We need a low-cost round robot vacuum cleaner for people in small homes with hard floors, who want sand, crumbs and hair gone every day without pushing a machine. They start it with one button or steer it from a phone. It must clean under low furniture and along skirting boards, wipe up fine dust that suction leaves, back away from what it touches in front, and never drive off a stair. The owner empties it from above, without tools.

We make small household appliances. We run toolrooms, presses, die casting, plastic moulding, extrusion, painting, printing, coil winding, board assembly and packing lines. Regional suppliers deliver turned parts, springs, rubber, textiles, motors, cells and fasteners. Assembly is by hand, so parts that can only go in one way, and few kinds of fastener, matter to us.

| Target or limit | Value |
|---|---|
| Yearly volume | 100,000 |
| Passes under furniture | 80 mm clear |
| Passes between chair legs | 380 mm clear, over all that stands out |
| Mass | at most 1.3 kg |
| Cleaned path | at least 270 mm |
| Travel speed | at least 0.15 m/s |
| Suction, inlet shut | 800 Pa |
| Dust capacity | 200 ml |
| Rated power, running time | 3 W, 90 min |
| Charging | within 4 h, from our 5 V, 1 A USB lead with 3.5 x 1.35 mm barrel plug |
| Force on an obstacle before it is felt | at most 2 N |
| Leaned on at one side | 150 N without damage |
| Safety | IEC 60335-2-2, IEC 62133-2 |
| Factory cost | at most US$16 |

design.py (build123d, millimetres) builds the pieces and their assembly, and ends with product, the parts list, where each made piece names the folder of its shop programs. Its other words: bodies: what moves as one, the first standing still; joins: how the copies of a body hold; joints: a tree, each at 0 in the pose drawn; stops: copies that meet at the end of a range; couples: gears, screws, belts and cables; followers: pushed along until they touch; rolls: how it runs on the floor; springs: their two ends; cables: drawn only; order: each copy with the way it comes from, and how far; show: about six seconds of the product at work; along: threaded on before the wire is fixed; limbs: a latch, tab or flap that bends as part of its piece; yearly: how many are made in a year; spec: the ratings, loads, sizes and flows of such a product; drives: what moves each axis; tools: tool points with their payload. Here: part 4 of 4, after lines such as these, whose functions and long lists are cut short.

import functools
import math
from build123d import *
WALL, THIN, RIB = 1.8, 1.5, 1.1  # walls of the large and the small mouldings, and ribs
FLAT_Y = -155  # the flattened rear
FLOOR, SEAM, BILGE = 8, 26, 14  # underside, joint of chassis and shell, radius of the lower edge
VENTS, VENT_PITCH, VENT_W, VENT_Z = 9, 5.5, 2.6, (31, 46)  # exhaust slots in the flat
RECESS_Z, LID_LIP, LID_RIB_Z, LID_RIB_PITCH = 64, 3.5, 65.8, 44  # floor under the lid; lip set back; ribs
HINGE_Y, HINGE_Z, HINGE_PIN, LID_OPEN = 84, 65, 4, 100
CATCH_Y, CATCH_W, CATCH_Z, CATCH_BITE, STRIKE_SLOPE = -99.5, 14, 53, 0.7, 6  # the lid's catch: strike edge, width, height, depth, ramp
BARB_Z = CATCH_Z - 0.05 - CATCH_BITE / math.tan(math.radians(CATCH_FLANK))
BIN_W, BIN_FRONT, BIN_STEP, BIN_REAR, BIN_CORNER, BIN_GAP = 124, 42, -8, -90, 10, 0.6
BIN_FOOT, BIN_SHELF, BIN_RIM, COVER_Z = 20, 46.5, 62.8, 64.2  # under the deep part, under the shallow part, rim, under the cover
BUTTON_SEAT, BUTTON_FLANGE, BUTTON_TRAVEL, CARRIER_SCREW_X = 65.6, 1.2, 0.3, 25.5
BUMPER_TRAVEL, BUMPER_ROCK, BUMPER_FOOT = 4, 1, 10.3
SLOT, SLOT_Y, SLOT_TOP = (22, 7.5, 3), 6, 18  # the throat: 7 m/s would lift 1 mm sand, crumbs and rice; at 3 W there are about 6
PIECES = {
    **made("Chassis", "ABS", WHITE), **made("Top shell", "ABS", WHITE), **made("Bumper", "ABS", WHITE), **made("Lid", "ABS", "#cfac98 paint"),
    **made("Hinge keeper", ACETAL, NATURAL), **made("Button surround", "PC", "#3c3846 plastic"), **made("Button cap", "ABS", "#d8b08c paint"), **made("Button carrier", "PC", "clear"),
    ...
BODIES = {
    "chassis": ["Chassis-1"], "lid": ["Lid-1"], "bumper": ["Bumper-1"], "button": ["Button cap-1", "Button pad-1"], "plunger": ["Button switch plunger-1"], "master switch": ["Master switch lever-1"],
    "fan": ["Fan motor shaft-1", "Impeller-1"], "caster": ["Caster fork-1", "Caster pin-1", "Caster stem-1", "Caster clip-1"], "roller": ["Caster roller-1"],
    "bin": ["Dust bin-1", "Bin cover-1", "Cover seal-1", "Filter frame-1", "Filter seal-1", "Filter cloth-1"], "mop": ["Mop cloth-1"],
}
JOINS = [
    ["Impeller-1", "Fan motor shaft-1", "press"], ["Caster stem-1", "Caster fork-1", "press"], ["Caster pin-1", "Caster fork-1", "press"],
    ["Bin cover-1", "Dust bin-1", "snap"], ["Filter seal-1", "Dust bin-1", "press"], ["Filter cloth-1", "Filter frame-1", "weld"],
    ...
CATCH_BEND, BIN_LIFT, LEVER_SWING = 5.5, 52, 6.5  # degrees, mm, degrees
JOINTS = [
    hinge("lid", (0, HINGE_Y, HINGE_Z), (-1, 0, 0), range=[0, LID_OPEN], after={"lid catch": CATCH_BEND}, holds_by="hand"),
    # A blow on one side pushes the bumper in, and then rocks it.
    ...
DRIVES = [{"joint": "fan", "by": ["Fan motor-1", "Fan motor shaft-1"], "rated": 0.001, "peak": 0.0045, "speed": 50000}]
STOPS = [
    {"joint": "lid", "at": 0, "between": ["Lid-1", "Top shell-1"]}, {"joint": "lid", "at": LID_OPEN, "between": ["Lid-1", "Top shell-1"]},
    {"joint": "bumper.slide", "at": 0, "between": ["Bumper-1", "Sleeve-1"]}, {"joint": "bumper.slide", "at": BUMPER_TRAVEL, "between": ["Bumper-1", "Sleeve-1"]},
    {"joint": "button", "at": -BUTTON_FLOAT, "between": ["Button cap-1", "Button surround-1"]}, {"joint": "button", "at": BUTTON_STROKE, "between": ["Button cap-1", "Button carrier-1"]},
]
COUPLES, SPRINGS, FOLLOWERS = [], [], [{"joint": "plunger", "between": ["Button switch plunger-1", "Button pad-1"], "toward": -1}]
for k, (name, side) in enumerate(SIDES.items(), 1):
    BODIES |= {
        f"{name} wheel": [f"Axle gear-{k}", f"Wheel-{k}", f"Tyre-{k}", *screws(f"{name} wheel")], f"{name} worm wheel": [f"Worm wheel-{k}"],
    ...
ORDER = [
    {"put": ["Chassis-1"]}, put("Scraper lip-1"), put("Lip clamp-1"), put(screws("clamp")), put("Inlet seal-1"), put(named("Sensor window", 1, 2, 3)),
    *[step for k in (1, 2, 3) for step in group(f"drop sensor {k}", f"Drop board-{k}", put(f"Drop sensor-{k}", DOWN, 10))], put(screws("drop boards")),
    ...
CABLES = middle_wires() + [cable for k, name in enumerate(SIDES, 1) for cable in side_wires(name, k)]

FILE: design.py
product = {
    "name": "Robot vacuum cleaner",
    "yearly": 100000,
    "pieces": PIECES,
    "bodies": BODIES,
    "joins": JOINS,
    "joints": JOINTS,
    "stops": STOPS,
    "couples": COUPLES,
    "followers": FOLLOWERS,
    "springs": SPRINGS,
    "limbs": [{"name": "lid catch", "of": "Lid-1", "box": [[-CATCH_W, CATCH_Y - 2, BARB_Z - 4], [CATCH_W, CATCH_Y + 3, RECESS_Z - 0.5]],
               "at": [0, CATCH_Y + 1, RECESS_Z], "axis": [1, 0, 0], "range": [0, CATCH_BEND]}],
    "drives": DRIVES,
    "rolls": {"along": [0, 1, 0], "wheels": [["left wheel", "Tyre-1"], ["right wheel", "Tyre-2"], ["roller", "Caster roller-1"]]},
    "tools": [{"on": "Dust bin-1", "at": [0, (SLOT_Y + BIN_FRONT) / 2, BIN_FOOT + THIN], "payload_kg": 0.05}],
    "cables": CABLES,
    "order": ORDER,
    "show": [
        {"move": {"button": BUTTON_TRAVEL}, "seconds": 0.3}, {"move": {"button": 0}, "light": True, "seconds": 0.3},
        {"move": {"roll": 300, "left brush": 1080, "right brush": 1080, "fan": 3600}, "seconds": 2, "steady": True},
        {"move": {"bumper.slide": BUMPER_TRAVEL / 2}, "seconds": 0.1}, {"move": {"bumper.turn": BUMPER_ROCK}, "seconds": 0.1}, {"move": {"bumper.turn": 0}, "seconds": 0.1},
        {"move": {"bumper.slide": BUMPER_TRAVEL}, "seconds": 0.1},
        {"move": {"bumper.slide": 0, "roll": 150, "left brush": 1620, "right brush": 1620, "fan": 5400, "caster": 180}, "seconds": 1, "steady": True},
        {"move": {"lid catch": CATCH_BEND}, "seconds": 0.1}, {"move": {"lid": LID_OPEN}, "seconds": 1.2}, {"move": {"bin": BIN_LIFT}, "seconds": 0.9},
    ],
    "spec": {"size": [320, 315, 70], "grams": 1160, "volts": 3.7, "watts": 3, "run_hours": 1.5,
             "flows": [{"of": "air", "bar": 0.008, "in": [0, SLOT_Y, FLOOR], "out": [0, FLAT_Y + 1, sum(VENT_Z) / 2]}]},
}
